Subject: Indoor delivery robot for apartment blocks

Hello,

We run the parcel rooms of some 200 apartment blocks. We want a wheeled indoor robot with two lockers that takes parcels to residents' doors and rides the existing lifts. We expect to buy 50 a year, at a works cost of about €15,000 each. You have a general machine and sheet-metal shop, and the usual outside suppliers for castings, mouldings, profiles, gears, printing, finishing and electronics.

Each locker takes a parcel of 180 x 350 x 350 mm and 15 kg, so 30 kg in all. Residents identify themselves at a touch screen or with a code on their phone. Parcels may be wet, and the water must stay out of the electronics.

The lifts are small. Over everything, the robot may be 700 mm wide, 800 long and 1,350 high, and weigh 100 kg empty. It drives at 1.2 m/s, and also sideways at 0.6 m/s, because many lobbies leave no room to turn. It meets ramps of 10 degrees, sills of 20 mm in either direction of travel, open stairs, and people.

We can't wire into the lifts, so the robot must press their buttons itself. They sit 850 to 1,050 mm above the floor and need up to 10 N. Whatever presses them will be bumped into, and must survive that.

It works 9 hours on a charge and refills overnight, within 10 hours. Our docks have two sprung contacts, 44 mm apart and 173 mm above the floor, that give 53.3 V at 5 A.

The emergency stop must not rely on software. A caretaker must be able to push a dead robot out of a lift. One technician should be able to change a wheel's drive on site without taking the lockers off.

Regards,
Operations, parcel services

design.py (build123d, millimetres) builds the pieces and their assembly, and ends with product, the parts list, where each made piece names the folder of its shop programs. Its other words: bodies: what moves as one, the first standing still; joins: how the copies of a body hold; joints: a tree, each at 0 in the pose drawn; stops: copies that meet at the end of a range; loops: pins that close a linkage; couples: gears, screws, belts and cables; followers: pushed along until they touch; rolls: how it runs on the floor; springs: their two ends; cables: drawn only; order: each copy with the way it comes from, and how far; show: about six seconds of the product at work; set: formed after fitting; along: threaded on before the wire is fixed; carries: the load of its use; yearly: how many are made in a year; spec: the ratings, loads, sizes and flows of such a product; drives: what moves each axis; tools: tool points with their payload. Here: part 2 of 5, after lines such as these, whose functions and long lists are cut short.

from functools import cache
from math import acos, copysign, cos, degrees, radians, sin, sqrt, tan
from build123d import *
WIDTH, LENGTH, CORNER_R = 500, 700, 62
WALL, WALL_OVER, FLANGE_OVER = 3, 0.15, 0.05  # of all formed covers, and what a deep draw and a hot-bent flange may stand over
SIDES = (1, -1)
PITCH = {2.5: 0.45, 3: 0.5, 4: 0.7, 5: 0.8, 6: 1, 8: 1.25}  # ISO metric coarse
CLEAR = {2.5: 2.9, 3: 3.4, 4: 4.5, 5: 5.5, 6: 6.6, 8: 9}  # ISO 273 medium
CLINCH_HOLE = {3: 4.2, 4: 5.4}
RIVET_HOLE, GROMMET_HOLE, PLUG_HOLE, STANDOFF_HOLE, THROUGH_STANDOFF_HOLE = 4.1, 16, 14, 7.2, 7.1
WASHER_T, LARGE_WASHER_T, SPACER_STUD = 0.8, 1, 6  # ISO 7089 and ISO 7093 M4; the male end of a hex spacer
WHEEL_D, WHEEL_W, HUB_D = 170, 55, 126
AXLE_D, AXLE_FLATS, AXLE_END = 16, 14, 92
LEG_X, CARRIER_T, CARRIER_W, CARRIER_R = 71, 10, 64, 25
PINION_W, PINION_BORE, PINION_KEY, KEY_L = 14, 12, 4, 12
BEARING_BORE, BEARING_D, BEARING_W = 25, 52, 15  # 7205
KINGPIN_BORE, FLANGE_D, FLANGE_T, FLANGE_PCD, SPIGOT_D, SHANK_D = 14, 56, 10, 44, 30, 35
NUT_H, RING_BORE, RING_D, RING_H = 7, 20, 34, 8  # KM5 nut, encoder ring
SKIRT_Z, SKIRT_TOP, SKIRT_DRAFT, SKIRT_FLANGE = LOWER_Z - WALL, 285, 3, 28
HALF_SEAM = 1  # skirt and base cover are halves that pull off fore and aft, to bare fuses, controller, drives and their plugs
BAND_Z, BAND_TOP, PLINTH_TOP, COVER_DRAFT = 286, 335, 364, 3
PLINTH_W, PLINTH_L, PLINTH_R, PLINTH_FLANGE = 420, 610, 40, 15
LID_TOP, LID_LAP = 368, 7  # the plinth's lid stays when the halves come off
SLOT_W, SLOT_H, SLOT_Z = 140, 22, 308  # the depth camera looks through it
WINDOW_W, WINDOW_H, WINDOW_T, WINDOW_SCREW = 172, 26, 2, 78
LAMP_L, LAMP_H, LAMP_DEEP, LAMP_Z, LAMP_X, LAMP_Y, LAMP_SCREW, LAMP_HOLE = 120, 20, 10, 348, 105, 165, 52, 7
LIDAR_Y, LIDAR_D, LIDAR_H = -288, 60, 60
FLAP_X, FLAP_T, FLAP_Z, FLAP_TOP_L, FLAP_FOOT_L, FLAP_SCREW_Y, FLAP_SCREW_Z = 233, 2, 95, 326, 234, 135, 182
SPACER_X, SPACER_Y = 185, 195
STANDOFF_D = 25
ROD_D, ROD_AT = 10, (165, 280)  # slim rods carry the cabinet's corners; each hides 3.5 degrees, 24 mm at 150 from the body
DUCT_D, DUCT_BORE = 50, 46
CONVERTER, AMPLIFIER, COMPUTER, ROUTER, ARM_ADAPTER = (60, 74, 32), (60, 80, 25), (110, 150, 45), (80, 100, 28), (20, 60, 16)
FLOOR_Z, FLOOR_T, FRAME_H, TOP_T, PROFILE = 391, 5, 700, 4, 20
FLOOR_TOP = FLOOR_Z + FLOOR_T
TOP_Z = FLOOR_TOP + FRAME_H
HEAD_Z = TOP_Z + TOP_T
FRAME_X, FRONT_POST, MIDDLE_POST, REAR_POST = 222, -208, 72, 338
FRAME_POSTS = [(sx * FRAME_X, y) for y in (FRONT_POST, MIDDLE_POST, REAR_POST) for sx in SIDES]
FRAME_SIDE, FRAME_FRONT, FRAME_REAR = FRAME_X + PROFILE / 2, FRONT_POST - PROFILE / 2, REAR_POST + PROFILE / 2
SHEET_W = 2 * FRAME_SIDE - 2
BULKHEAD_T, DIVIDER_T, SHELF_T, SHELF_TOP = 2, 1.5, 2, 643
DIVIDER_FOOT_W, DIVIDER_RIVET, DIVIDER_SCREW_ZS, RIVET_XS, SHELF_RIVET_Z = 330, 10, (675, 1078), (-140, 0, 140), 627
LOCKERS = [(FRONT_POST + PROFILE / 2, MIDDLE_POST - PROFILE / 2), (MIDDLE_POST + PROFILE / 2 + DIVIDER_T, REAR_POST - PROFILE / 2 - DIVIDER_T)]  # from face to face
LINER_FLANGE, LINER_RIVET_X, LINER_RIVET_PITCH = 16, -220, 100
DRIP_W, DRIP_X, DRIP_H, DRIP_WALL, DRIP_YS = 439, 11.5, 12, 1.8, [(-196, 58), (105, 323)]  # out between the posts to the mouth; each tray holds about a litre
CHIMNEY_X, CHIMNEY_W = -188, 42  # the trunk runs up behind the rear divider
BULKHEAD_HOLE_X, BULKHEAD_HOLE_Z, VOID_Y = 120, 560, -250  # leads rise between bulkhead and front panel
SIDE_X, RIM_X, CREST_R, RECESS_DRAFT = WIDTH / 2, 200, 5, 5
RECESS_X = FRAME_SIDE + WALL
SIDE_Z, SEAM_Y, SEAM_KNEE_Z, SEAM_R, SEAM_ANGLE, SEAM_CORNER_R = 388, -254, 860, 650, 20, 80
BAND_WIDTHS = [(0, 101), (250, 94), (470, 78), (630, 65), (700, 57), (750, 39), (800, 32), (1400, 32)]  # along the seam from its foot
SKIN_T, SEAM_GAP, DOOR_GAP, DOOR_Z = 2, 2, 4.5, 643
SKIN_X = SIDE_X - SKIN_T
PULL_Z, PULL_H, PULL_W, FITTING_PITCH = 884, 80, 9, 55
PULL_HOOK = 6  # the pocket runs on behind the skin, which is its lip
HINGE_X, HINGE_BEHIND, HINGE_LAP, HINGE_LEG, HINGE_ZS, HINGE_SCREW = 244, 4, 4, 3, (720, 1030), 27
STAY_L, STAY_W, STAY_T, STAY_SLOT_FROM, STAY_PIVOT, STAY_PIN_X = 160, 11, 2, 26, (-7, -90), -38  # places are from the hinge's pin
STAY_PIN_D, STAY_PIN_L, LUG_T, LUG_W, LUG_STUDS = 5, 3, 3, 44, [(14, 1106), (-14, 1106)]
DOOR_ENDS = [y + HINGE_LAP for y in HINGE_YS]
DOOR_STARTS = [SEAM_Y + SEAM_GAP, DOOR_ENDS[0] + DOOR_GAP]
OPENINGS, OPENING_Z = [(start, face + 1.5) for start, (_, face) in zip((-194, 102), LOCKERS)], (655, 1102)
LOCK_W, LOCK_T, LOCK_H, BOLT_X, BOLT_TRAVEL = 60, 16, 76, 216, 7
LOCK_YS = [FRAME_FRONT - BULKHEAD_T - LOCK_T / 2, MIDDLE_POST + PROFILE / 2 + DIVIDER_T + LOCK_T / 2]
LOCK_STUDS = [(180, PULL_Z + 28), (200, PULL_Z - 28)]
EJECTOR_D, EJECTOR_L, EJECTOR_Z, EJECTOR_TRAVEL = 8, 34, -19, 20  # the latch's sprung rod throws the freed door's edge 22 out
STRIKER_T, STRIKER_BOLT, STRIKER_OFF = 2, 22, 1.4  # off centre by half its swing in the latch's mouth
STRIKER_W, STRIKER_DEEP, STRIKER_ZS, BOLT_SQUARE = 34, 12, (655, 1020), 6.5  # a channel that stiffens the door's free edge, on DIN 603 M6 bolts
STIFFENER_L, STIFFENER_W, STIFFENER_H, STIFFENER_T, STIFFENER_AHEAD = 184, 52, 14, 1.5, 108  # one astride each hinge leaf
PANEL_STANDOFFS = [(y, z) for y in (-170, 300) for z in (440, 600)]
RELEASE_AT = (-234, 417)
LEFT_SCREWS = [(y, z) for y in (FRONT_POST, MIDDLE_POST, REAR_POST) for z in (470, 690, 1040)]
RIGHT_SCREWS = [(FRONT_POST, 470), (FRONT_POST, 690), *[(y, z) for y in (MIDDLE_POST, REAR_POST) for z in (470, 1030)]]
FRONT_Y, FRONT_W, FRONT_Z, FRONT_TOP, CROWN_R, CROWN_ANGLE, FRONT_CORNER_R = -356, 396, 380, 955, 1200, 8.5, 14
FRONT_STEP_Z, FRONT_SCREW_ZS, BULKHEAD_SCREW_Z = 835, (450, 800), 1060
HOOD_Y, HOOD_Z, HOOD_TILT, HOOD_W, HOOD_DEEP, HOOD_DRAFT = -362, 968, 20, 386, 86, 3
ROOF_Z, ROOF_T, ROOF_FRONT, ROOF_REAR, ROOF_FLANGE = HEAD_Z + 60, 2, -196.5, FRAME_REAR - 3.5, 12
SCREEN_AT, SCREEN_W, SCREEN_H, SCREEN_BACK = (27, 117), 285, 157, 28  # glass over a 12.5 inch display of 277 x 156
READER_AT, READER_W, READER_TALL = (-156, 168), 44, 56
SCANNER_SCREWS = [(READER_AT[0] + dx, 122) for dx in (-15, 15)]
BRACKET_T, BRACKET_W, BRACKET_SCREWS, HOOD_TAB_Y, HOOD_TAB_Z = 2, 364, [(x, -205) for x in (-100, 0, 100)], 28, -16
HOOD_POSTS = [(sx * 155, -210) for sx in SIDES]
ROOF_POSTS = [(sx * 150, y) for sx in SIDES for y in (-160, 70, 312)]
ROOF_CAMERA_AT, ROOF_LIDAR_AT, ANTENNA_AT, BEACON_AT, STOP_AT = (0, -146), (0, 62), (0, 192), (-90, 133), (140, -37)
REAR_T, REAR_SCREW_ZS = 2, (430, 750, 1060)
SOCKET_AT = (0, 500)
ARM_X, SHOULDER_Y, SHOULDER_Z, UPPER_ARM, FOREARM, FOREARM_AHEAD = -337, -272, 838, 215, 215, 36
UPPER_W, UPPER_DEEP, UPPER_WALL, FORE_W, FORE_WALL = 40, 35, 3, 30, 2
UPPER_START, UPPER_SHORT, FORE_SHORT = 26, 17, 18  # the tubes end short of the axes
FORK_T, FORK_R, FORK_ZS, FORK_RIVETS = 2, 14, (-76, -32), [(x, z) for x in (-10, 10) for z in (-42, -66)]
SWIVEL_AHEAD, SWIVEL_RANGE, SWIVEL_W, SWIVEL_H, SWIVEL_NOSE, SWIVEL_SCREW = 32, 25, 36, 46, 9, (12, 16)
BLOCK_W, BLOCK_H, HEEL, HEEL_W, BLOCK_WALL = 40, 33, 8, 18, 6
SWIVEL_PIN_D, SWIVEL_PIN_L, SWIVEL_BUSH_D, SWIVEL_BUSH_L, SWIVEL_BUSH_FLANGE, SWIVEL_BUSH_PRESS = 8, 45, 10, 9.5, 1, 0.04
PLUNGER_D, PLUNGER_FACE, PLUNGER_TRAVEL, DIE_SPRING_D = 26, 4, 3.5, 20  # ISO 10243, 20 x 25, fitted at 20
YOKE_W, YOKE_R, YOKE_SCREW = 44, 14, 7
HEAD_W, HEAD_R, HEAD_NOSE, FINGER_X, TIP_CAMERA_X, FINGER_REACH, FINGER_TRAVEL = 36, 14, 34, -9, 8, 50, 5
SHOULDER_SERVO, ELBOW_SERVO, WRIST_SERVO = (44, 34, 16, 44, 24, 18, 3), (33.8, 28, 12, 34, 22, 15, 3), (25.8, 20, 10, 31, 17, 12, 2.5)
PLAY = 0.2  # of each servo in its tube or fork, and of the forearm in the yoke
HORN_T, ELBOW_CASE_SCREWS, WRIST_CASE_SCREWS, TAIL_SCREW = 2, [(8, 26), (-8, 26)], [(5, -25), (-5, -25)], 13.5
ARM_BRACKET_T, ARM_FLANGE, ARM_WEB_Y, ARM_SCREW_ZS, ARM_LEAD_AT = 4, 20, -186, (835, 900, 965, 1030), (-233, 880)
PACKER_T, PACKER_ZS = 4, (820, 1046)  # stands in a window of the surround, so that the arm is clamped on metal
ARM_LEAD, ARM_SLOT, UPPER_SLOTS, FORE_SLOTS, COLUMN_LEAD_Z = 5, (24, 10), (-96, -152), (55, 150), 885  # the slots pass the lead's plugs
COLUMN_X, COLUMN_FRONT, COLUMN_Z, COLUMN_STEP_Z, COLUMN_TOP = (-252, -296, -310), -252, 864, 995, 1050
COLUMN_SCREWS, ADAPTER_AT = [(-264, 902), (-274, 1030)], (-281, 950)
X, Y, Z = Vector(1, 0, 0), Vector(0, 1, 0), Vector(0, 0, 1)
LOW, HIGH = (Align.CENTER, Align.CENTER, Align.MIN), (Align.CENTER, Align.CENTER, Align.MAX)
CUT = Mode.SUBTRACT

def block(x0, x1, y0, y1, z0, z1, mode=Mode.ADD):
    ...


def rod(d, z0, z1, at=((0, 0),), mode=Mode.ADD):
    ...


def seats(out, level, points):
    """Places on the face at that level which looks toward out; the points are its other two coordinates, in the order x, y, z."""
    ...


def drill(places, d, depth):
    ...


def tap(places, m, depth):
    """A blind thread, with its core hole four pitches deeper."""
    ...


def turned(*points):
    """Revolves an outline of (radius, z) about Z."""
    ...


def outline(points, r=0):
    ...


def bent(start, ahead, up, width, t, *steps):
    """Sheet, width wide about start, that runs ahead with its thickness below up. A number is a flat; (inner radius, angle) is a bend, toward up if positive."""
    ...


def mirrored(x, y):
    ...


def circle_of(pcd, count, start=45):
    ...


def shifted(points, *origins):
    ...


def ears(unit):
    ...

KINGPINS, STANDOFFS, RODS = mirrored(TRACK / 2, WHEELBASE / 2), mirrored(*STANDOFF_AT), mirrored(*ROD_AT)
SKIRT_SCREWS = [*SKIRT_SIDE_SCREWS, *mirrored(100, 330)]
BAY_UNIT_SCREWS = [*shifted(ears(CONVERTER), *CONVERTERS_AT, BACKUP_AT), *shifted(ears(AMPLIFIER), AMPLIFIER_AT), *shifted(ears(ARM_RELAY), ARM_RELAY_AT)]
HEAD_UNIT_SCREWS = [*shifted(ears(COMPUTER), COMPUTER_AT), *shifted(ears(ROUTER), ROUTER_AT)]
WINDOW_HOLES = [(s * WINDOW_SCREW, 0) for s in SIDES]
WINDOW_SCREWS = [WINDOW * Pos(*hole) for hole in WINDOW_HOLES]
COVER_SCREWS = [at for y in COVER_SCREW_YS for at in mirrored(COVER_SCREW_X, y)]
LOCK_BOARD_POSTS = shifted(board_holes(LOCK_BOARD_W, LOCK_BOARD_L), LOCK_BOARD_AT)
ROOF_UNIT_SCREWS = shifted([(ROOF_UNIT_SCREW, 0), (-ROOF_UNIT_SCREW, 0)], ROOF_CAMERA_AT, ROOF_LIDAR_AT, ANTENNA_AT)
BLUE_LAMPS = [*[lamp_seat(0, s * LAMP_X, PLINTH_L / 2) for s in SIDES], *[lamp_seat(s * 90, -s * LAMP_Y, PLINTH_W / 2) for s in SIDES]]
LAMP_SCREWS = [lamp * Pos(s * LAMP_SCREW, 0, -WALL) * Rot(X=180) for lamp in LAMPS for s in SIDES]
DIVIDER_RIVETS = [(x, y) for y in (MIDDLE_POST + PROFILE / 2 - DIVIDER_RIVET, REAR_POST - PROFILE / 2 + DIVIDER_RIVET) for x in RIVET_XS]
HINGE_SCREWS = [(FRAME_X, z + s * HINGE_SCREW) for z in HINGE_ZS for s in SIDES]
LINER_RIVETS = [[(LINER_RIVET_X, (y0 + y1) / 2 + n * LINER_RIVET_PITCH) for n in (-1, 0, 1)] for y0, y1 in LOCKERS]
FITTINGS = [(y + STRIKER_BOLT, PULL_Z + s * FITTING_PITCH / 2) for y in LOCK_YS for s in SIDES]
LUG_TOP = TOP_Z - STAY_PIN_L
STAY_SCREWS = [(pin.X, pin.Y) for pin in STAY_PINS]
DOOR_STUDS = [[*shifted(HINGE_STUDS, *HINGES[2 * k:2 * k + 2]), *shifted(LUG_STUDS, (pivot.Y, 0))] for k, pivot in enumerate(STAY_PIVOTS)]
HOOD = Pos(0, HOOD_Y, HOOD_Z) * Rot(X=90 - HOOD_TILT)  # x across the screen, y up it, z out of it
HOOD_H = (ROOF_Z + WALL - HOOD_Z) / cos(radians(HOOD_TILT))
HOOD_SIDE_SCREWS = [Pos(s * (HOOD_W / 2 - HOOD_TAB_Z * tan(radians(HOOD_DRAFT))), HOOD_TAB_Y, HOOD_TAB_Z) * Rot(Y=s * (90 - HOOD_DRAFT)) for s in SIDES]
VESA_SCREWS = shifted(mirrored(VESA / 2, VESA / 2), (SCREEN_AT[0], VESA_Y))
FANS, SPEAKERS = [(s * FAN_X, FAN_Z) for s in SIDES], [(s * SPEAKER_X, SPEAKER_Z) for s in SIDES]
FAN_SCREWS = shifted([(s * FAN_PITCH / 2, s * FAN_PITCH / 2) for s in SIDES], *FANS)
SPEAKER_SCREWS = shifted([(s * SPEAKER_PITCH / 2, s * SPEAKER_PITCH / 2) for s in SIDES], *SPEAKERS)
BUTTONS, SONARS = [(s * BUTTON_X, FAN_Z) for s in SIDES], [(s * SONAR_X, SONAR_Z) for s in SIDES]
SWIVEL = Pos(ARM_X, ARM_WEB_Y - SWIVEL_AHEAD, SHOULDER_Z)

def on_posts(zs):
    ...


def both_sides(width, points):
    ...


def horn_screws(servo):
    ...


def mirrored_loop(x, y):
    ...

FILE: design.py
# Covers of the base

def tub(w, l, r, z, height, draft, edge, inset, past=0):
    """A rounded box, w x l at z, that narrows over height to an edge radius. With inset it is the room inside; past carries it on beyond z."""
    way = 1 if height > 0 else -1
    grow = past * tan(radians(draft)) - inset / cos(radians(draft))
    length = abs(height) - inset + past
    with BuildPart() as body:
        with BuildSketch(Plane.XY.offset(z - way * past)):
            RectangleRounded(w + 2 * grow, l + 2 * grow, r + grow)
        extrude(amount=way * length)
        sides = body.faces().filter_by(Plane.XY, reverse=True)
        add(body.solids()[0].draft(sides, Plane((0, 0, z - way * past), z_dir=Z * way), draft), mode=Mode.REPLACE)
        fillet(body.edges().group_by(Axis.Z)[-1 if way > 0 else 0], edge - inset)
    return body.part


def skirt_body(inset, past=0):
    return tub(WIDTH, LENGTH, CORNER_R, SKIRT_TOP, SKIRT_Z - SKIRT_TOP, SKIRT_DRAFT, 8, inset, past)


def skirt_opening():
    with BuildSketch(Plane.XY.offset(SKIRT_Z)) as opening:
        RectangleRounded(WIDTH - 2 * SKIRT_FLANGE, LENGTH - 2 * SKIRT_FLANGE, CORNER_R - SKIRT_FLANGE)
    return opening.sketch


SKIRT_HALF_SCREWS = seats(-Z, SKIRT_Z, [(x, y) for x, y in SKIRT_SCREWS if y < 0])


def make_skirt():
    with BuildPart() as skirt:
        add(skirt_body(0))
        add(skirt_body(WALL, 1), mode=CUT)
        extrude(skirt_opening(), amount=WALL, mode=CUT)
        block(-WIDTH, WIDTH, -HALF_SEAM / 2, LENGTH, 0, BAND_TOP, CUT)
        drill(SKIRT_HALF_SCREWS, CLEAR[4], WALL)
    return skirt.part


def base_cover_body(inset, past=0):
    band = tub(WIDTH, LENGTH, CORNER_R, BAND_Z, BAND_TOP - BAND_Z, COVER_DRAFT, 14, inset, past)
    return band + tub(PLINTH_W, PLINTH_L, PLINTH_R, BAND_TOP, PLINTH_TOP - BAND_TOP, COVER_DRAFT, 6, inset, 10)


LIDAR_NOTCH, LIDAR_NOTCH_DEEP = LIDAR_D + 6, PLINTH_TOP - BAND_TOP + 2 * WALL
COVER_HALF_SCREWS = seats(Z, BAND_TOP, [(x, y) for x, y in COVER_SCREWS if y < 0])
COVER_LAMP_SCREWS = LAMP_SCREWS[:2 * len(BLUE_LAMPS)]


def plinth_opening(lap=0):
    inset = PLINTH_FLANGE - lap
    with BuildSketch() as opening:
        RectangleRounded(PLINTH_W - 2 * inset, PLINTH_L - 2 * inset, PLINTH_R - inset)
    return opening.sketch


def camera_slot():
    with BuildSketch(Plane.XZ.offset(LENGTH / 2)) as slot:
        with Locations((0, SLOT_Z)):
            RectangleRounded(SLOT_W, SLOT_H, 5)
    return slot.sketch


def make_base_cover():
    with BuildPart() as cover:
        add(base_cover_body(0))
        add(base_cover_body(WALL, 1), mode=CUT)
        extrude(Pos(0, 0, PLINTH_TOP) * plinth_opening(), amount=-WALL, mode=CUT)
        block(-WIDTH, WIDTH, -HALF_SEAM / 2, LENGTH, 0, FLOOR_Z, CUT)
        drill(seats(Z, PLINTH_TOP, [(0, LIDAR_Y)]), LIDAR_NOTCH, LIDAR_NOTCH_DEEP)
        drill(COVER_HALF_SCREWS, CLEAR[4], WALL)
        drill(BLUE_LAMPS, LAMP_HOLE, WALL)
        drill(COVER_LAMP_SCREWS, 3.2, WALL)
        drill(WINDOW_SCREWS, CLEAR[3], WALL + 0.1)
        extrude(camera_slot(), amount=-8, mode=CUT)
    return cover.part


def make_camera_window():
    with BuildPart() as window:
        with BuildSketch():
            RectangleRounded(WINDOW_W, WINDOW_H, 4)
        extrude(amount=WINDOW_T)
        rod(CLEAR[3], 0, WINDOW_T, WINDOW_HOLES, CUT)
    return window.part


def make_plinth_lid():
    with BuildPart() as lid:
        extrude(plinth_opening(LID_LAP), amount=WALL)
        for d, points in ((LIDAR_NOTCH, [(0, s * LIDAR_Y) for s in SIDES]), (DUCT_D + 2, [(0, 0)]), (STANDOFF_D + 3, STANDOFFS), (ROD_D + 3, RODS),
                          (CLEAR[4], mirrored(SPACER_X, SPACER_Y))):
            rod(d, 0, WALL, points, CUT)
    return lid.part


def make_lamp_lens():
    with BuildPart() as lens:
        with BuildSketch():
            RectangleRounded(LAMP_L, LAMP_H, 6)
        extrude(amount=LAMP_DEEP)
        fillet(lens.edges().group_by(Axis.Z)[-1], 3)
        with BuildSketch():
            RectangleRounded(2 * LAMP_SCREW - 10, LAMP_H - 4, 2)
        extrude(amount=LAMP_DEEP - 2.5, mode=CUT)
        rod(2.4, 0, 8, [(s * LAMP_SCREW, 0) for s in SIDES], CUT)
    return lens.part


def make_side_flap():
    top = SKIRT_Z - 2.5
    with BuildPart() as flap:
        extrude(outline([(FLAP_FOOT_L / 2, FLAP_Z), (FLAP_TOP_L / 2, top), (-FLAP_TOP_L / 2, top), (-FLAP_FOOT_L / 2, FLAP_Z)], 5), amount=FLAP_T)
        rod(CLEAR[4], 0, FLAP_T, [(s * FLAP_SCREW_Y, FLAP_SCREW_Z) for s in SIDES], CUT)
    return flap.part


# Cabinet frame

def profile_outline():
    """20 x 20 profile with four slots of 6."""
    side = [(10, 9.5), (9.5, 10), (3.1, 10), (3.1, 8.2), (5.5, 8.2), (5.5, 6.6), (2.8, 3.9), (-2.8, 3.9), (-5.5, 6.6), (-5.5, 8.2), (-3.1, 8.2), (-3.1, 10)]
    return [p for turn in (lambda x, y: (x, y), lambda x, y: (-y, x), lambda x, y: (-x, -y), lambda x, y: (y, -x)) for p in (turn(*q) for q in side)]


def make_frame_post():
    with BuildPart() as post:
        extrude(outline(profile_outline()), amount=FRAME_H)
        rod(5 - PITCH[5], 0, FRAME_H, mode=CUT)
        drill([*seats(-Z, 0, [(0, 0)]), *seats(Z, FRAME_H, [(0, 0)])], 5, 15)
    return post.part


def make_cabinet_floor():
    half, nose = SHEET_W / 2, FRONT_W / 2 - 6
    right = [(half, FRAME_REAR - 1), (half, FRAME_FRONT), (nose, FRAME_FRONT), (nose, -325), (nose - 30, -338)]
    with BuildPart() as floor:
        extrude(outline([*right, *[(-x, y) for x, y in right[::-1]]], 2), amount=FLOOR_T)
        for d, points in ((DUCT_D, [(0, 0)]), (CLEAR[8], STANDOFFS), (CLEAR[6], RODS), (CLEAR[5], FRAME_POSTS), (4, BAY_UNIT_SCREWS), (3, LOCK_BOARD_POSTS)):
            rod(d, 0, FLOOR_T, points, CUT)
    return floor.part


def chimney(z0, z1):
    block(CHIMNEY_X - CHIMNEY_W / 2, CHIMNEY_X + CHIMNEY_W / 2, FRAME_REAR - PROFILE, FRAME_REAR, z0, z1, CUT)


def make_top_plate():
    with BuildPart() as plate:
        block(-SHEET_W / 2, SHEET_W / 2, FRAME_FRONT, FRAME_REAR - 1, 0, TOP_T)
        fillet(plate.edges().filter_by(Axis.Z), 2)
        chimney(0, TOP_T)
        rod(CLEAR[5], 0, TOP_T, FRAME_POSTS, CUT)
        rod(RIVET_HOLE, 0, TOP_T, sum(LINER_RIVETS, []), CUT)
        rod(4, 0, TOP_T, [*HOOD_POSTS, *ROOF_POSTS, *BRACKET_SCREWS, *HEAD_UNIT_SCREWS, *STAY_SCREWS], CUT)
    return plate.part


def make_front_bulkhead():
    with BuildPart() as wall:
        block(-SHEET_W / 2, SHEET_W / 2, FRAME_FRONT - BULKHEAD_T, FRAME_FRONT, FLOOR_TOP + 1, TOP_Z - 1)
        fillet(wall.edges().filter_by(Axis.Y), 2)
        face = lambda points: seats(Y, FRAME_FRONT, points)
        drill(face(on_posts((*FRONT_SCREW_ZS, BULKHEAD_SCREW_Z))), CLEAR[4], BULKHEAD_T)
        drill(face(LOCK_STUDS), 4, BULKHEAD_T)
        drill(face([(x, SHELF_RIVET_Z) for x in RIVET_XS]), RIVET_HOLE, BULKHEAD_T)
        drill(face([(s * BULKHEAD_HOLE_X, BULKHEAD_HOLE_Z) for s in SIDES]), GROMMET_HOLE, BULKHEAD_T)
    return wall.part


REAR_LOCK_LEAD = (150, LOCK_YS[1] + 2)


def make_shelf():
    t, start = SHELF_T, FRAME_FRONT + 2 * SHELF_T
    with BuildPart() as shelf:
        block(-SHEET_W / 2, SHEET_W / 2, start, FRAME_REAR - 1, SHELF_TOP - t, SHELF_TOP)
        bent((0, start, SHELF_TOP - t), -Y, -Z, 2 * FRAME_X - 2 * PROFILE, t, (t, 90), 22)
        with Locations(*[(x, y, SHELF_TOP) for x, y in FRAME_POSTS]):
            Box(PROFILE + 1, PROFILE + 1, 2 * t, mode=CUT)
        block(CHIMNEY_X + CHIMNEY_W / 2, -FRAME_X, FRAME_REAR - PROFILE - 0.5, FRAME_REAR, SHELF_TOP - t, SHELF_TOP, CUT)
        drill(seats(Z, SHELF_TOP, sum(LINER_RIVETS, DIVIDER_RIVETS)), RIVET_HOLE, t)
        drill(seats(Z, SHELF_TOP, [REAR_LOCK_LEAD]), GROMMET_HOLE, t)
        drill(seats(-Y, FRAME_FRONT, [(x, SHELF_RIVET_Z) for x in RIVET_XS]), RIVET_HOLE, t)
    return shelf.part


def make_divider():
    t = DIVIDER_T
    with BuildPart() as divider:
        block(-SHEET_W / 2, SHEET_W / 2, 0, t, 2 * t, TOP_Z - 1 - SHELF_TOP)
        fillet(divider.edges().filter_by(Axis.Y), 2)
        bent((0, 0, 2 * t), -Z, -Y, DIVIDER_FOOT_W, t, (t, 90), 16)
        face = lambda points: seats(Y, t, shifted(points, (0, -SHELF_TOP)))
        drill(face([*on_posts(DIVIDER_SCREW_ZS), *[(-x, z) for x, z in HINGE_SCREWS]]), CLEAR[4], t)  # the rear one is turned round, and takes the hinges
        drill(face(LOCK_STUDS), 4, t)
        drill(seats(Z, t, [(x, -DIVIDER_RIVET) for x in RIVET_XS]), RIVET_HOLE, t)
    return divider.part


def liner(k):
    """A locker's back wall, riveted to shelf and top plate."""
    t, (y0, y1) = DIVIDER_T, LOCKERS[k]
    with BuildPart() as wall:
        for s, level in zip(SIDES, (TOP_Z, SHELF_TOP)):
            bent((t - SHEET_W / 2, (y0 + y1) / 2, (SHELF_TOP + TOP_Z) / 2), Z * s, X, y1 - y0 - 1, t, (TOP_Z - SHELF_TOP) / 2 - 2 * t, (t, 90), LINER_FLANGE)
            drill(seats(Z * s, level, LINER_RIVETS[k]), RIVET_HOLE, t)
    return wall.part


def make_front_liner():
    return liner(0)


def make_rear_liner():
    return liner(1)


def drip_tray_body(k, inset, past=0):
    return tub(DRIP_W, DRIP_YS[k][1] - DRIP_YS[k][0], 15, DRIP_H, -DRIP_H, 5, 5, inset, past)


def drip_tray(k):
    with BuildPart() as tray:
        add(drip_tray_body(k, 0))
        add(drip_tray_body(k, DRIP_WALL, 1), mode=CUT)
    return tray.part


def make_front_drip_tray():
    return drip_tray(0)


def make_rear_drip_tray():
    return drip_tray(1)


# Side surrounds and doors

SEAM_CENTRE = Vector(SEAM_Y + SEAM_R, SEAM_KNEE_Z)
SEAM_CORNER = SEAM_CENTRE + (-X).rotate(Axis.Z, -SEAM_ANGLE) * (SEAM_R - SEAM_CORNER_R)
SEAM_TOP = SEAM_CORNER.Y + SEAM_CORNER_R


def seam(run):
    """The point (y, z) of the seam round doors and lower panel, run from its foot, and the way outward."""
    straight, sweep, corner = SEAM_KNEE_Z - SIDE_Z, radians(SEAM_ANGLE) * SEAM_R, radians(90 - SEAM_ANGLE) * SEAM_CORNER_R
    if run <= straight:
        return Vector(SEAM_Y, SIDE_Z + run), -X
    if run <= straight + sweep:
        out = (-X).rotate(Axis.Z, -degrees((run - straight) / SEAM_R))
        return SEAM_CENTRE + out * SEAM_R, out
    if run <= straight + sweep + corner:
        out = (-X).rotate(Axis.Z, -SEAM_ANGLE - degrees((run - straight - sweep) / SEAM_CORNER_R))
        return SEAM_CORNER + out * SEAM_CORNER_R, out
    return Vector(SEAM_CORNER.X + run - straight - sweep - corner, SEAM_TOP), Y


def band_width(run):
    def between(s):
        s = min(max(s, 0), BAND_WIDTHS[-1][0] - 1)
        return next(a + (b - a) * (s - s0) / (s1 - s0) for (s0, a), (s1, b) in zip(BAND_WIDTHS, BAND_WIDTHS[1:]) if s < s1)
    return sum(between(run + step) for step in range(-30, 31, 10)) / 7


def band_section(run, inset, foot):
    """Across the band: up the wall of the recess, over the crest and down the flank to the rim."""
    (at, out), w, lean = seam(run), band_width(run), tan(radians(RECESS_DRAFT))
    place = lambda p: Vector(p.Y, at.X + out.X * p.X, at.Y + out.Y * p.X)
    crown, belly = (0.3 + w / 300) * (w - CREST_R) - 0.65 * inset, 0.55 * (SIDE_X - RIM_X) - 0.65 * inset
    flank = [Vector(CREST_R, SIDE_X - inset), Vector(CREST_R + crown, SIDE_X - inset), Vector(w - inset - belly * lean, RIM_X + belly), Vector(w - inset, RIM_X)]
    crest = [Vector(CREST_R, SIDE_X - CREST_R) + Y.rotate(Axis.Z, a) * (CREST_R - inset) for a in (90 - RECESS_DRAFT, 45, 0)]
    down = lambda p, s: Vector(p.X + s * (p.Y - foot) * lean, foot)
    corners = [flank[-1], down(flank[-1], 1), down(crest[0], -1), crest[0]]
    return Wire([Edge.make_three_point_arc(*map(place, crest)), Edge.make_bezier(*map(place, flank)), *[Edge.make_line(place(a), place(b)) for a, b in zip(corners, corners[1:])]])


def side_outline(gap, y1, z0):
    """What lies gap inside the seam, above z0 and ahead of y1."""
    arc = lambda centre, r, a0, a1: Edge.make_three_point_arc(*[centre + (-X).rotate(Axis.Z, -a) * (r - gap) for a in (a0, (a0 + a1) / 2, a1)])
    corners = [(SEAM_CORNER.X, SEAM_TOP - gap), (y1, SEAM_TOP - gap), (y1, z0), (SEAM_Y + gap, z0), (SEAM_Y + gap, SEAM_KNEE_Z)]
    return Face(Wire([arc(SEAM_CENTRE, SEAM_R, 0, SEAM_ANGLE), arc(SEAM_CORNER, SEAM_CORNER_R, SEAM_ANGLE, 90), *[Edge.make_line(a, b) for a, b in zip(corners, corners[1:])]]))


@cache
def surround_body(inset):
    """The left surround as a solid that runs past its rim, foot and rear end; with inset, the room inside."""
    foot = RIM_X - 10 - inset
    with BuildPart() as body:
        add(Solid.make_loft([band_section(run, inset, foot) for run in range(-40, 1340, 20)]))
        extrude(Plane.YZ.offset(foot + 1) * side_outline(-12, FRAME_REAR + 25, SIDE_Z - 25), amount=RECESS_X - inset - foot - 1, dir=X)
    return body.part


@cache
def surround_shell():
    with BuildPart() as shell:
        add(surround_body(0))
        block(RIM_X, WIDTH, -LENGTH, FRAME_REAR - 0.5, SIDE_Z, 2 * ROOF_Z, Mode.INTERSECT)
        add(surround_body(WALL), mode=CUT)
    return shell.part


def locker_mouths():  # with the slots for striker and ejector
    low, high = OPENING_Z
    with BuildSketch(Plane.YZ.offset(RECESS_X)) as mouths:
        for y0, y1 in OPENINGS:
            with Locations(((y0 + y1) / 2, (low + high) / 2)):
                RectangleRounded(y1 - y0, high - low, 15)
        with Locations(*[(y, PULL_Z) for y in LOCK_YS]):
            SlotOverall(EJECTOR_D + 2 - 2 * EJECTOR_Z, EJECTOR_D + 2, rotation=90)
    return mouths.sketch


def make_left_surround():
    with BuildPart() as surround:
        add(surround_shell())
        extrude(locker_mouths(), amount=-WALL, mode=CUT)
        drill(seats(X, RECESS_X, [*LEFT_SCREWS, *PANEL_STANDOFFS]), CLEAR[4], WALL)
        drill(seats(X, RECESS_X, [RELEASE_AT]), 18, WALL)
    return surround.part


def packer_window():
    with BuildSketch(Plane.YZ.offset(-RECESS_X)) as window:
        with Locations((FRONT_POST, sum(PACKER_ZS) / 2)):
            RectangleRounded(PROFILE + 2, PACKER_ZS[1] - PACKER_ZS[0] + 6, 4)
    return window.sketch


def make_right_surround():
    with BuildPart() as surround:
        add(mirror(surround_shell(), Plane.YZ, mode=Mode.PRIVATE))
        extrude(packer_window(), amount=WALL, mode=CUT)
        drill(seats(-X, -RECESS_X, RIGHT_SCREWS), CLEAR[4], WALL)
        drill(seats(-X, -RECESS_X, [ARM_LEAD_AT]), GROMMET_HOLE, WALL)
    return surround.part


SKIN = Plane.YZ.offset(SKIN_X).location  # x along the robot, y up


def door(k):
    with BuildPart() as skin:
        with BuildSketch() as plan:
            add(side_outline(SEAM_GAP, DOOR_ENDS[k], DOOR_Z))
            with Locations((DOOR_STARTS[k], DOOR_Z)):
                Rectangle(LENGTH, 2 * LENGTH, align=(Align.MAX, Align.CENTER), mode=CUT)
            fillet([v for v in plan.vertices() if abs(v.Y - DOOR_Z) < 0.01 or v.Y > SEAM_KNEE_Z + 1 and v.X > 0], 3)
            with Locations((DOOR_STARTS[k], PULL_Z)):
                RectangleRounded(2 * PULL_W, PULL_H, 5, mode=CUT)
            with Locations(*FITTINGS[2 * k:2 * k + 2]):
                Rectangle(BOLT_SQUARE, BOLT_SQUARE, mode=CUT)
        extrude(amount=SKIN_T, dir=Z)
        rod(4, 0, SKIN_T, DOOR_STUDS[k], CUT)
    return skin.part


def make_front_door():
    return door(0)


def make_rear_door():
    return door(1)


def make_door_stiffener():
    t = STIFFENER_T
    with BuildPart() as hat:
        for s in SIDES:
            bent((0, 0, STIFFENER_H), X * s, -Z, STIFFENER_L, t, STIFFENER_W / 2, (t, 90), STIFFENER_H - 3 * t, (t, -90), 14)
        with BuildSketch(Plane.XY.offset(STIFFENER_H)):
            with Locations((0, STIFFENER_L / 2)):
                RectangleRounded(42, 54, 3)  # lets the hinge leaf and its nuts through
        extrude(amount=t, mode=CUT)
    return hat.part


def make_door_pull():
    with BuildPart() as pull:
        block(4, PULL_W + PULL_HOOK + 2, -PULL_H / 2 - 5, PULL_H / 2 + 5, -11, 0)
        with BuildSketch():
            RectangleRounded(2 * (PULL_W + PULL_HOOK), PULL_H, 5)
        extrude(amount=-9, mode=CUT)
    return pull.part


def make_striker():
    t, nose, (low, high) = STRIKER_T, BOLT_X - 12 - SKIN_X, STRIKER_ZS
    with BuildPart() as striker:
        for s in SIDES:
            bent((-t, STRIKER_OFF + (STRIKER_W - t) / 2, (low + high) / 2 - PULL_Z), Y * s, -X, high - low, t, STRIKER_W / 2 - 2 * t, (t, 90), STRIKER_DEEP - 2 * t)
        block(nose, -STRIKER_DEEP, STRIKER_OFF - t / 2, STRIKER_OFF + t / 2, -10, 10)  # the tongue
        with Locations(*seats(X, 0, [(STRIKER_BOLT, s * FITTING_PITCH / 2) for s in SIDES])):
            Box(BOLT_SQUARE, BOLT_SQUARE, t, align=HIGH, mode=CUT)
        block(BOLT_X - SKIN_X - 3.3, BOLT_X - SKIN_X + 5, -t, 2 * t, 4, 10, CUT)  # the bolt's notch
        extrude(Plane.XZ * outline([(nose, 3), (nose + 7, 10), (nose, 10)]), amount=2 * t, both=True, mode=CUT)  # the ramp that lifts it
    return striker.part


def make_door_stay():
    with BuildPart() as stay:
        with BuildSketch():
            with Locations((STAY_L / 2 + 0.5, 0)):
                SlotCenterToCenter(STAY_L + 1, STAY_W)
            with Locations(((STAY_SLOT_FROM + STAY_L - 0.1) / 2, 0)):
                SlotCenterToCenter(STAY_L - 0.1 - STAY_SLOT_FROM, STAY_PIN_D + 0.2, mode=CUT)
            Circle(STAY_PIN_D / 2 + 0.1, mode=CUT)
        extrude(amount=STAY_T)
    return stay.part


def make_stay_lug():
    t, skin, top = LUG_T, SKIN_X - HINGE_X - STAY_PIVOT[0], LUG_STUDS[0][1] + 12
    with BuildPart() as lug:
        bent((-5.5, 0, LUG_TOP), X, Z, LUG_W, t, 5.5 + skin - 2 * t, (t, 90), top - LUG_TOP - t)
        drill(seats(Z, LUG_TOP, [(0, 0)]), 4, t)
        drill(seats(X, skin, LUG_STUDS), CLEAR[4], t)
    return lug.part


def make_lower_panel():
    with BuildPart() as panel:
        block(DOOR_STARTS[0], FRAME_REAR - 4, SIDE_Z + 1, DOOR_Z - DOOR_GAP, 0, SKIN_T)
        fillet(panel.edges().filter_by(Axis.Z), 2)
        rod(STANDOFF_HOLE, 0, SKIN_T, PANEL_STANDOFFS, CUT)
        rod(16.2, 0, SKIN_T, [RELEASE_AT], CUT)
    return panel.part


# Front, hood, roof and rear

def make_front_panel():
    a, half, back = radians(CROWN_ANGLE), FRONT_W / 2, FRAME_FRONT - BULKHEAD_T
    flat = (half - CROWN_R * sin(a) - FRONT_CORNER_R * (1 - sin(a))) / cos(a)
    cheek = FRONT_Y + CROWN_R * (1 - cos(a)) + flat * sin(a) + FRONT_CORNER_R * cos(a)
    with BuildPart() as panel:
        for s in SIDES:
            bent((0, FRONT_Y + WALL, (FRONT_Z + FRONT_TOP) / 2), X * s, Y, FRONT_TOP - FRONT_Z, WALL, (CROWN_R - WALL, CROWN_ANGLE), flat,
                 (FRONT_CORNER_R - WALL, 90 - CROWN_ANGLE), back - cheek - 3 * WALL, (2 * WALL, -90), SHEET_W / 2 - half - 2 * WALL)
        relief = [(cheek + 4, FRONT_TOP), (-245, FRONT_TOP - 40), (-245, FRONT_STEP_Z), (back, FRONT_STEP_Z), (back, FRONT_TOP)]  # clears hood and lock
        extrude(Plane.YZ * outline(relief), amount=WIDTH, both=True, mode=CUT)
        drill(seats(Y, back, on_posts(FRONT_SCREW_ZS)), 5.5, WALL)
    return panel.part

def hood_body(inset, past=0):
    """Level on top, with draft below and at the sides."""
    deep, draft, tilt = HOOD_DEEP + past, radians(HOOD_DRAFT), radians(HOOD_TILT)
    low = lambda z: z * tan(draft) + inset / cos(draft)
    high = lambda z: HOOD_H - z * tan(tilt) - inset / cos(tilt)
    with BuildPart() as body:
        extrude(Plane.YZ * outline([(low(-inset), -inset), (high(-inset), -inset), (high(-deep), -deep), (low(-deep), -deep)]), amount=HOOD_W, both=True)
        plan = [(s * (HOOD_W / 2 - low(z)), z) for s, z in ((1, 1), (1, -deep - 1), (-1, -deep - 1), (-1, 1))]
        extrude(Plane.XZ * outline(plan), amount=HOOD_W, both=True, mode=Mode.INTERSECT)
        fillet([e for e in body.edges() if e.bounding_box().size.Z > 1], 14 - inset)
        fillet(body.edges().group_by(Axis.Z)[-1], 7 - inset)
    return body.part


HOOD_SCREWS = [*HOOD_SIDE_SCREWS, *[HOOD.inverse() * seat for seat in seats(Z, ROOF_Z + WALL, HOOD_POSTS)]]


def hood_windows():
    with BuildSketch() as windows:
        with Locations(SCREEN_AT):
            RectangleRounded(SCREEN_W + 2, SCREEN_H + 2, 4)
        with Locations(READER_AT):
            RectangleRounded(READER_W + 2, READER_TALL + 2, 5)
    return windows.sketch


def make_screen_hood():
    with BuildPart() as hood:
        add(hood_body(0))
        add(hood_body(WALL, 1), mode=CUT)
        extrude(hood_windows(), amount=-WALL, mode=CUT)
        drill(HOOD_SCREWS, CLEAR[4], WALL)
    return hood.part


SCREEN_LEAD, READER_LEAD = (-50, 110), (READER_AT[0], 134)


def make_screen_bracket():
    t, back, draft, tilt = BRACKET_T, SCREEN_BACK + BRACKET_T, radians(HOOD_DRAFT), radians(HOOD_TILT)
    low = (WALL + 2 * t) / cos(draft) - (back + t) * tan(draft)
    high = (HEAD_Z - t - HOOD_Z + (back + t) * sin(tilt)) / cos(tilt)
    knee_y = HOOD_Y + high * sin(tilt) + (back + t) * cos(tilt)
    with BuildPart() as bracket:
        block(-BRACKET_W / 2, BRACKET_W / 2, low, high, -back, -SCREEN_BACK)
        bent((0, low, -back), -Y, -Z, 280, t, (t, 90 - HOOD_DRAFT), 15)
        for s in SIDES:  # tabs for the hood's side screws
            bent((0, HOOD_TAB_Y, -SCREEN_BACK), X * s, Z, 20, t, HOOD_W / 2 - (WALL + 2 * t) / cos(draft) + (SCREEN_BACK - t) * tan(draft), (t, 90 + HOOD_DRAFT), 17)
        bent((0, high, -back), Y, -Z, 260, t, (t, 90 - HOOD_TILT), BRACKET_SCREWS[0][1] + 10 - knee_y)
        face = lambda points: seats(Z, -SCREEN_BACK, points)
        drill(face([*VESA_SCREWS, *SCANNER_SCREWS]), CLEAR[4], t)
        drill(face([SCREEN_LEAD]), 24, t)
        drill(face([READER_LEAD]), 10, t)
        drill([seat * Pos(0, 0, -WALL) for seat in HOOD_SIDE_SCREWS], CLINCH_HOLE[4], t)
        drill([HOOD.inverse() * seat for seat in seats(Z, HEAD_Z + t, BRACKET_SCREWS)], CLEAR[4], t)
    return bracket.part


ROOF_LIP_W = 2 * (RIM_X - 1 - 3 * ROOF_T)


def make_roof():
    t, start = ROOF_T, ROOF_FRONT + 3 * ROOF_T
    with BuildPart() as roof:
        for s in SIDES:
            bent((0, (start + ROOF_REAR) / 2, 0), X * s, -Z, ROOF_REAR - start, t, RIM_X - 1 - 2 * t, (t, 90), ROOF_FLANGE)
        bent((0, start, 0), -Y, -Z, ROOF_LIP_W, t, t, (t, 90), ROOF_FLANGE)
        for d, points in ((CLEAR[4], ROOF_POSTS), (CLEAR[3], ROOF_UNIT_SCREWS), (12, [ROOF_CAMERA_AT, ROOF_LIDAR_AT, ANTENNA_AT]), (16.2, [BEACON_AT]), (22.3, [STOP_AT])):
            rod(d, 0, t, points, CUT)
    return roof.part


REAR = Plane.XZ.offset(-FRAME_REAR - REAR_T).location  # x across, y up, z into the cabinet


def make_rear_cover():
    top = ROOF_Z + ROOF_T + 2
    right = [(SIDE_X - 1, SIDE_Z), (SIDE_X - 1, SEAM_TOP + 10), (RIM_X + 18, top)]
    with BuildPart() as cover:
        with BuildSketch():
            add(outline([*right, *[(-x, z) for x, z in right[::-1]]], 10))
            with Locations(*FANS):
                with GridLocations(0, 7, 1, 5):
                    SlotOverall(32, 4, mode=CUT)
            with Locations(*SPEAKERS):
                with GridLocations(0, 7, 1, 6):
                    SlotOverall(42, 3, mode=CUT)
            with Locations((0, 460)):
                with GridLocations(70, 10, 3, 4):
                    SlotOverall(60, 4, mode=CUT)
        extrude(amount=REAR_T)
        for d, points in ((CLEAR[4], on_posts(REAR_SCREW_ZS)), (3.2, [*FAN_SCREWS, *SPEAKER_SCREWS]), (16.2, [*BUTTONS, *SONARS, SOCKET_AT])):
            rod(d, 0, REAR_T, points, CUT)
    return cover.part


# Arm

TAIL_HOLES, SWIVEL_HOLES = [(s * TAIL_SCREW, 0) for s in SIDES], mirrored(*SWIVEL_SCREW)
SWIVEL_SCREWS = shifted(SWIVEL_HOLES, (ARM_X, SHOULDER_Z))
ADAPTER_SCREWS = shifted(ears(ARM_ADAPTER), ADAPTER_AT)
ARM_FOOT_X, ARM_SCREWS = -FRAME_SIDE - PACKER_T, [(FRONT_POST, z) for z in ARM_SCREW_ZS]


def make_arm_packer():
    with BuildPart() as packer:
        block(ARM_FOOT_X, -FRAME_SIDE, FRONT_POST - PROFILE / 2, FRONT_POST + PROFILE / 2, *PACKER_ZS)
        fillet(packer.edges().filter_by(Axis.X), 2)
        drill(seats(-X, ARM_FOOT_X, ARM_SCREWS), CLEAR[4], PACKER_T)
    return packer.part


def make_arm_bracket():
    t, low, (_, narrow, wide) = ARM_BRACKET_T, SHOULDER_Z - SWIVEL_H / 2, COLUMN_X
    start, end, high = ARM_FOOT_X - 2 * t, ARM_X - SWIVEL_W / 2, low + SWIVEL_H
    with BuildPart() as bracket:
        web = [(start, low), (end, low), (end, high), (wide, high), (wide, COLUMN_STEP_Z), (narrow, COLUMN_STEP_Z), (narrow, COLUMN_TOP), (start, COLUMN_TOP)]
        extrude(Plane.XZ.offset(-ARM_WEB_Y) * outline(web), amount=t, dir=Y)
        fillet([e for e in bracket.edges().filter_by(Axis.Y) if e.center().X < start - 1 and e.center().Z > low + 1], 4)
        bent((start, ARM_WEB_Y, (low + COLUMN_TOP) / 2), X, -Y, COLUMN_TOP - low, t, (t, 90), 28)
        bent(((start - t + end) / 2, ARM_WEB_Y + t, low), -Z, Y, start - t - end, t, (t, 90), ARM_FLANGE)  # stiffens the shoulder's tab sideways
        drill(seats(X, ARM_FOOT_X, ARM_SCREWS), CLEAR[4], t)
        drill(seats(-Y, ARM_WEB_Y, SWIVEL_SCREWS), CLEAR[4], t)
        drill(seats(-Y, ARM_WEB_Y, COLUMN_SCREWS), 3.2, t)
        drill(seats(-Y, ARM_WEB_Y, ADAPTER_SCREWS), 4, t)
    return bracket.part


def make_column_cover():
    inner, narrow, wide = COLUMN_X
    with BuildPart() as cover:
        for inset, mode in ((0, Mode.ADD), (2, CUT)):
            plan = [(inner - inset, COLUMN_Z + inset), (wide + inset, COLUMN_Z + inset), (wide + inset, COLUMN_STEP_Z - inset), (narrow + inset, COLUMN_STEP_Z - inset),
                    (narrow + inset, COLUMN_TOP - inset), (inner - inset, COLUMN_TOP - inset)]
            extrude(Plane.XZ.offset(-ARM_WEB_Y) * outline(plan, 4), amount=ARM_WEB_Y - COLUMN_FRONT - inset, dir=-Y, mode=mode)
            if not inset:
                fillet(cover.edges().group_by(Axis.Y)[0], 2)
        with Locations(*seats(Y, ARM_WEB_Y, COLUMN_SCREWS)):
            Cylinder(4, ARM_WEB_Y - COLUMN_FRONT - 1, align=HIGH)
        drill(seats(Y, ARM_WEB_Y, COLUMN_SCREWS), 2.3, 12)
        drill(seats(X, inner, [ARM_LEAD_AT]), 12, 2)  # lead in
        with BuildSketch(Plane.YZ.offset(wide)):
            with Locations((ARM_WEB_Y, COLUMN_LEAD_Z)):
                SlotOverall(24, 8)  # lead out
        extrude(amount=2, mode=CUT)
    return cover.part


BLOCK_NOSE = SHOULDER_Y + SHOULDER_SERVO[3] - SWIVEL.position.Y  # places are from the swivel's pin
SWIVEL_STOP = HEEL * cos(radians(SWIVEL_RANGE)) + HEEL_W / 2 * sin(radians(SWIVEL_RANGE))  # the block's flanks lie on the housing here
SWIVEL_GAP = BLOCK_H + 2 * SWIVEL_BUSH_FLANGE + PLAY
PLUNGER_L, DIE_SPRING_FITTED = SWIVEL_AHEAD - HEEL - PLUNGER_TRAVEL, SWIVEL_AHEAD - HEEL - PLUNGER_FACE
TAIL_COUNTERBORE, SWIVEL_THREAD = 8, 14


def block_plan():
    right = [(BLOCK_W / 2, BLOCK_NOSE), (BLOCK_W / 2, HEEL - (BLOCK_W - HEEL_W) / 2 * tan(radians(SWIVEL_RANGE))), (HEEL_W / 2, HEEL)]
    return outline([*right, *[(-x, y) for x, y in right[::-1]]], 1)


def make_shoulder_block():
    with BuildPart() as part:
        extrude(block_plan(), amount=BLOCK_H / 2, both=True)
        rod(SWIVEL_BUSH_D, -BLOCK_H / 2, BLOCK_H / 2, mode=CUT)  # H7 for the bushes
        drill(seats(Y, HEEL, TAIL_HOLES), CLEAR[4], HEEL - BLOCK_NOSE)
        drill(seats(Y, HEEL, TAIL_HOLES), TAIL_COUNTERBORE, HEEL - BLOCK_NOSE - BLOCK_WALL)
    return part.part


def swivel_plan():
    return Plane.XZ * outline(mirrored_loop(SWIVEL_W / 2, SWIVEL_H / 2), 4)


def make_swivel_housing():
    with BuildPart() as housing:
        extrude(Pos(0, -SWIVEL_NOSE) * swivel_plan(), amount=SWIVEL_NOSE + SWIVEL_AHEAD, dir=Y)
        block(-SWIVEL_W, SWIVEL_W, -SWIVEL_NOSE, SWIVEL_STOP, -SWIVEL_GAP / 2, SWIVEL_GAP / 2, CUT)
        drill(seats(Y, SWIVEL_AHEAD, [(0, 0)]), PLUNGER_D, SWIVEL_AHEAD)
        tap(seats(Y, SWIVEL_AHEAD, SWIVEL_HOLES), 4, SWIVEL_THREAD)
        rod(SWIVEL_PIN_D, -SWIVEL_H / 2, SWIVEL_H / 2, mode=CUT)  # reamed in line for the m6 pin
    return housing.part


PLUNGER_OUTER, PLUNGER_BORE = PLUNGER_D - 0.08, DIE_SPRING_D + 0.5


def make_swivel_plunger():
    r, bore = PLUNGER_OUTER / 2, PLUNGER_BORE / 2
    with BuildPart() as plunger:
        turned((0, 0), (r, 0), (r, PLUNGER_L - 0.5), (r - 0.5, PLUNGER_L), (bore, PLUNGER_L), (bore, PLUNGER_FACE), (0, PLUNGER_FACE))
    return plunger.part


FORK_W = SHOULDER_SERVO[0] + PLAY + 2 * (HORN_T + FORK_T)


def make_shoulder_fork():
    t, (low, high) = FORK_T, FORK_ZS
    with BuildPart() as fork:
        for s in SIDES:
            bent((0, UPPER_DEEP / 2, (low + high) / 2), X * s, -Y, high - low, t, FORK_W / 2 - 2 * t, (t, 90), UPPER_DEEP / 2 - t + FORK_R)
            with BuildSketch(Plane.YZ.offset(s * (FORK_W - t) / 2)):
                Circle(FORK_R)
                Rectangle(2 * FORK_R, -high, align=(Align.CENTER, Align.MAX))
            extrude(amount=t / 2, both=True)
        drill(both_sides(FORK_W, horn_screws(SHOULDER_SERVO)), CLEAR[3], t)
        drill(seats(Y, UPPER_DEEP / 2 + t, FORK_RIVETS), RIVET_HOLE, t)
    return fork.part


def lead_slots(width, zs):
    with BuildSketch(Plane.YZ.offset(-width / 2)) as slots:
        with Locations(*[(0, z) for z in zs]):
            SlotOverall(*ARM_SLOT, rotation=90)
    return slots.sketch


def make_upper_link():
    with BuildPart() as link:
        with BuildSketch(Plane.XY.offset(UPPER_SHORT - UPPER_ARM)):
            RectangleRounded(UPPER_W, UPPER_DEEP, UPPER_WALL)
            Rectangle(UPPER_W - 2 * UPPER_WALL, UPPER_DEEP - 2 * UPPER_WALL, mode=CUT)
        extrude(amount=UPPER_ARM - UPPER_SHORT - UPPER_START)
        extrude(lead_slots(UPPER_W, UPPER_SLOTS), amount=UPPER_WALL, mode=CUT)
        drill(both_sides(UPPER_W, shifted(ELBOW_CASE_SCREWS, (0, -UPPER_ARM))), CLEAR[3], UPPER_WALL)
        drill(seats(Y, UPPER_DEEP / 2, FORK_RIVETS), RIVET_HOLE, UPPER_WALL)
    return link.part


YOKE_SCREWS = [(-FOREARM_AHEAD, s * YOKE_SCREW) for s in SIDES]
YOKE_FRONT, YOKE_T = -FOREARM_AHEAD - FORE_W / 2, (YOKE_W - ELBOW_SERVO[0] - PLAY) / 2 - HORN_T


def yoke_room():
    """For the forearm's tube and, behind it, the elbow servo."""
    with BuildSketch() as room:
        for width, y in ((FORE_W + PLAY, YOKE_FRONT), (YOKE_W - 2 * YOKE_T, YOKE_FRONT + FORE_W)):
            with Locations((0, y)):
                RectangleRounded(width, FORE_W + 14, 3.5, align=(Align.CENTER, Align.MIN))
    return room.sketch


def make_elbow_yoke():
    with BuildPart() as yoke:
        block(-YOKE_W / 2, YOKE_W / 2, YOKE_FRONT - YOKE_T, 0, -YOKE_R, YOKE_R)
        Cylinder(YOKE_R, YOKE_W, rotation=(0, 90, 0))
        extrude(yoke_room(), amount=YOKE_R, both=True, mode=CUT)
        drill(both_sides(YOKE_W, horn_screws(ELBOW_SERVO)), CLEAR[3], YOKE_T)
        drill(seats(-X, -YOKE_W / 2, YOKE_SCREWS), CLEAR[4], YOKE_W / 2)
        drill(seats(X, YOKE_W / 2, YOKE_SCREWS), 4, YOKE_W / 2)
    return yoke.part


FORE_R = 4


def make_forearm():
    with BuildPart() as link:
        with BuildSketch(Plane.XY.offset(-YOKE_R)):
            RectangleRounded(FORE_W, FORE_W, FORE_R)
            RectangleRounded(FORE_W - 2 * FORE_WALL, FORE_W - 2 * FORE_WALL, FORE_R - FORE_WALL, mode=CUT)
        extrude(amount=FOREARM - FORE_SHORT + YOKE_R)
        drill(both_sides(FORE_W, shifted(YOKE_SCREWS, (FOREARM_AHEAD, 0))), CLEAR[4], FORE_WALL)
        drill(both_sides(FORE_W, shifted(WRIST_CASE_SCREWS, (0, FOREARM))), CLEAR[2.5], FORE_WALL)
        extrude(lead_slots(FORE_W, FORE_SLOTS), amount=FORE_WALL, mode=CUT)
    return link.part


HEAD_LEAD_Y = -22


def make_wrist_head():
    gap = WRIST_SERVO[0] + 2 * HORN_T + PLAY
    with BuildPart() as head:
        block(-HEAD_W / 2, HEAD_W / 2, -HEAD_NOSE, 0, -HEAD_R, HEAD_R)
        Cylinder(HEAD_R, HEAD_W, rotation=(0, 90, 0))
        fillet(head.edges().group_by(Axis.Y)[0], 3)
        block(-gap / 2, gap / 2, -16, HEAD_R, -HEAD_R, HEAD_R, CUT)
        drill(both_sides(HEAD_W, horn_screws(WRIST_SERVO)), CLEAR[2.5], 3)
        drill(seats(-Y, -HEAD_NOSE, [(FINGER_X, 0)]), 10.2, 16)
        block(TIP_CAMERA_X - 7.1, TIP_CAMERA_X + 7.1, -HEAD_NOSE, 16 - HEAD_NOSE, -7.1, 7.1, CUT)
        drill(seats(-X, -HEAD_W / 2, [(HEAD_LEAD_Y, 0)]), 6, HEAD_W / 2 + 2)
    return head.part


# Bought fasteners

KEY_SIZE = {2.5: 1.5, 3: 2, 4: 2.5, 5: 3, 6: 4, 8: 5}
BUTTON_HEAD = {2.5: (4.7, 1.5), 3: (5.7, 1.65), 4: (7.6, 2.2), 5: (9.5, 2.75), 6: (10.5, 3.3), 8: (14, 4.4)}


def hexagon(flats, z0, z1, mode=Mode.ADD):
    extrude(Pos(0, 0, z0) * outline(circle_of(flats / cos(radians(30)), 6, 0)), amount=z1 - z0, dir=Z, mode=mode)


@cache
def make_screw(name):
    kind, size = name.split()
    m, length = map(float, size.lstrip("M").split("x"))
    shank = [(0, -length), (0.38 * m, -length), (m / 2, 0.12 * m - length)]
    with BuildPart() as screw:
        if kind in ("ISO7380", "SECURITY"):
            d, top = BUTTON_HEAD[m]
            turned(*shank, (m / 2, 0), (d / 2, 0), (d / 2, 0.15 * top), (0.4 * d, 0.65 * top), (0.22 * d, top), (0, top))
        elif kind == "ISO4762":
            top = m
            turned(*shank, (m / 2, 0), (0.875 * m, 0), (0.875 * m, 0.9 * m), (0.78 * m, m), (0, m))
        elif kind == "ISO10642":
            top = 0
            turned(*shank, (m / 2, -0.62 * m), (1.12 * m, 0), (0, 0))
        else:
            top = 2.4
            turned((0, -length), (0.3, -length), (m / 2, 2.3 - length), (m / 2, 0), (2.75, 0), (2.75, 1.4), (1.8, top), (0, top))
        hexagon(KEY_SIZE.get(m, 2), top - 0.4 * m, top, CUT)
        if kind == "SECURITY":
            rod(0.25 * m, top - 0.4 * m, top)
    return screw.part


def nut(m, flats, height):
    with BuildPart() as part:
        hexagon(flats, 0, height)
        rod(m, 0, height, mode=CUT)
    return part.part


def make_clinch_nut():
    with BuildPart() as part:
        turned((2, -0.9), (2.7, -0.9), (2.7, 0), (3.95, 0), (3.95, 2), (2, 2))
    return part.part


def clinch_stud(length):
    with BuildPart() as part:
        rod(4, 0, length)
    return part.part


def make_carriage_bolt():
    with BuildPart() as bolt:
        with BuildSketch(Plane.XZ):
            with BuildLine():
                Polyline((0, 3.5), (0, -12), (2.4, -12), (3, -11.4), (3, 0), (8, 0))
                TangentArc((0, 3.5), (8, 0), tangent=(1, 0))
            make_face()
        revolve(axis=Axis.Z)
        block(-3, 3, -3, 3, -3.8, 0)
    return bolt.part


def make_stay_screw():
    """Its shoulder stands on z = 0."""
    r, top = STAY_PIN_D / 2, STAY_PIN_L + 4
    with BuildPart() as screw:
        turned((0, -6), (1.6, -6), (2, -5.6), (2, 0), (r, 0), (r, STAY_PIN_L), (4.5, STAY_PIN_L), (4.5, top - 0.4), (4.1, top), (0, top))
        hexagon(KEY_SIZE[4], top - 2, top, CUT)
    return screw.part


def make_panel_standoff():
    with BuildPart() as part:
        rod(STANDOFF_HOLE + 0.08, 0, SIDE_X - RECESS_X)
        rod(4, 4, SIDE_X - RECESS_X, mode=CUT)
    return part.part


def hex_spacer(m, flats, length):
    with BuildPart() as part:
        hexagon(flats, 0, length)
        rod(m, -SPACER_STUD, 0)
        rod(m, length - 2 * m, length, mode=CUT)
    return part.part


def spacer_threads(m, length):
    return [thread(m, (0, 0, 0), (0, 0, -SPACER_STUD), male=True), thread(m, (0, 0, length), (0, 0, length - 2 * m))]


def make_slot_nut():
    """Its origin lies on the profile's face."""
    half = [(2.9, -0.6), (2.9, -1.8), (5.1, -1.8), (5.1, -3.2), (2.9, -5.4)]
    with BuildPart() as part:
        extrude(Plane.YZ * outline([*half, *[(-y, z) for y, z in half[::-1]]]), amount=6, both=True)
        rod(4, -6, 0, mode=CUT)
        with Locations((4.2, 0, -4.9)):
            Sphere(1.2)  # the sprung ball, pressed in by the slot's floor, holds it at its height
    return part.part


def blind_rivet(grip):
    with BuildPart() as part:
        turned((1.2, 1.7), (2.6, 1.4), (4.2, 0.6), (4.2, 0), (2, 0), (2, -grip), (2.9, -grip), (2.9, -grip - 2), (1.2, -grip - 4))
    return part.part


def make_cable_clip():
    """A ring on a stalk; the lead runs along x."""
    reach = FRAME_FRONT - BULKHEAD_T - VOID_Y
    with BuildPart() as clip:
        block(-10, 10, -10, 10, 0, 1.5)
        block(-3, 3, -2, 2, 0, reach)
        with Locations(Pos(0, 0, reach) * Rot(Y=90)):
            Cylinder(8, 6)
            Cylinder(6.5, 6, mode=CUT)
    return clip.part


def make_trunk_clamp():
    with BuildPart() as clamp:
        block(-8, 8, -21, 21, 0, 16)
        block(-8, 8, -19, 19, 5.5, 14.5, CUT)
    return clamp.part


def parallel_key(w):
    """Along z; it stands out toward +y."""
    with BuildPart() as key:
        with BuildSketch(Plane.XZ):
            SlotOverall(KEY_L, w, rotation=90)
        extrude(amount=-w)
        chamfer(key.edges().group_by(Axis.Y)[-1], 0.25)
    return key.part


# Bought parts of the wheel modules

HUB_BEARING_ZS, HUB_SCREW_R = (-30, 17), 54


def make_tyre():
    with BuildPart() as tyre:
        rod(WHEEL_D, -WHEEL_W / 2, WHEEL_W / 2)
        fillet(tyre.edges().filter_by(GeomType.CIRCLE), 17)
        rod(HUB_D, -WHEEL_W, WHEEL_W, mode=CUT)
    return tyre.part


def make_hub_shell():
    r = HUB_D / 2
    with BuildPart() as shell:
        with BuildSketch(Plane.XZ):
            with BuildLine():
                Polyline((r - 13, 27), (r - 1, 27), (r, 26), (r, -26), (r - 1, -27), (r - 13, -27))
                ThreePointArc((r - 13, -27), (35, -31), (20, -33))
                Polyline((20, -33), (8.6, -33), (8.6, -30.5), (17.55, -30.5), (17.55, -20.5), (22, -20.5), (24, -28), (r - 5, -22), (r - 5, 22), (24, 28), (22, 17), (17.55, 17),
                         (17.55, 28), (0, 28), (0, 36), (10, 36), (13, 33.5))
                ThreePointArc((13, 33.5), (32, 31.5), (r - 13, 27))
            make_face()
        revolve(axis=Axis.Z)
        for z in (-29.5, 26.5):
            rod(8, z, z + 3, circle_of(2 * HUB_SCREW_R + 3, 8))
    return shell.part


def make_hub_axle():
    with BuildPart() as axle:
        turned((0, 27), (8.5, 27), (8.5, -34), (12.5, -34), (12.5, -LEG_X), (AXLE_D / 2, -LEG_X), (AXLE_D / 2, 1 - AXLE_END), (AXLE_D / 2 - 1, -AXLE_END), (4, -AXLE_END), (4, -80), (0, -80))
        for s in SIDES:
            block(-AXLE_D, AXLE_D, s * AXLE_FLATS / 2, s * AXLE_D, -AXLE_END, -LEG_X, CUT)
    return axle.part


def make_hub_stator():
    with BuildPart() as stator:
        turned((8.5, -7), (15, -7), (15, 0), (32, 0), (32, -10), (46, -10), (46, -7), (52, -7), (52, 13), (46, 13), (46, 16), (32, 16), (32, 4), (15, 4), (15, 11), (8.5, 11))
    return stator.part


def bearing_ring(inner):
    mid, ball = (BEARING_BORE + BEARING_D) / 4, 3.95
    with BuildPart() as part:
        a, b = (BEARING_BORE / 2, mid - 1.5) if inner else (mid + 2, BEARING_D / 2)
        turned((a + 0.5, 0), (b - 0.5, 0), (b, 0.5), (b, BEARING_W - 0.5), (b - 0.5, BEARING_W), (a + 0.5, BEARING_W), (a, BEARING_W - 0.5), (a, 0.5))
        with Locations((0, 0, BEARING_W / 2)):
            Torus(mid, ball if inner else ball + 0.03, mode=Mode.ADD if inner else CUT)  # the row of balls and its race
    return part.part


def make_lock_nut():
    with BuildPart() as part:
        turned((12.5, 0), (16.5, 0), (19, 1.5), (19, NUT_H), (12.5, NUT_H))
        with PolarLocations(19, 4, 45):
            Box(4, 5, 2 * NUT_H, mode=CUT)
    return part.part


def make_v_ring():
    """As it is free: it is stretched onto the shank, and its lip is pressed back by the cover."""
    r = SHANK_D / 2 - 0.5
    with BuildPart() as part:
        turned((r, -6.5), (r + 3, -6.5), (r + 4, -5.5), (r + 4, -2.2), (r + 2.2, -2.2), (r + 4.5, -0.6), (r + 4.5, 1), (r + 2.2, 1), (r, -2.2))
    return part.part
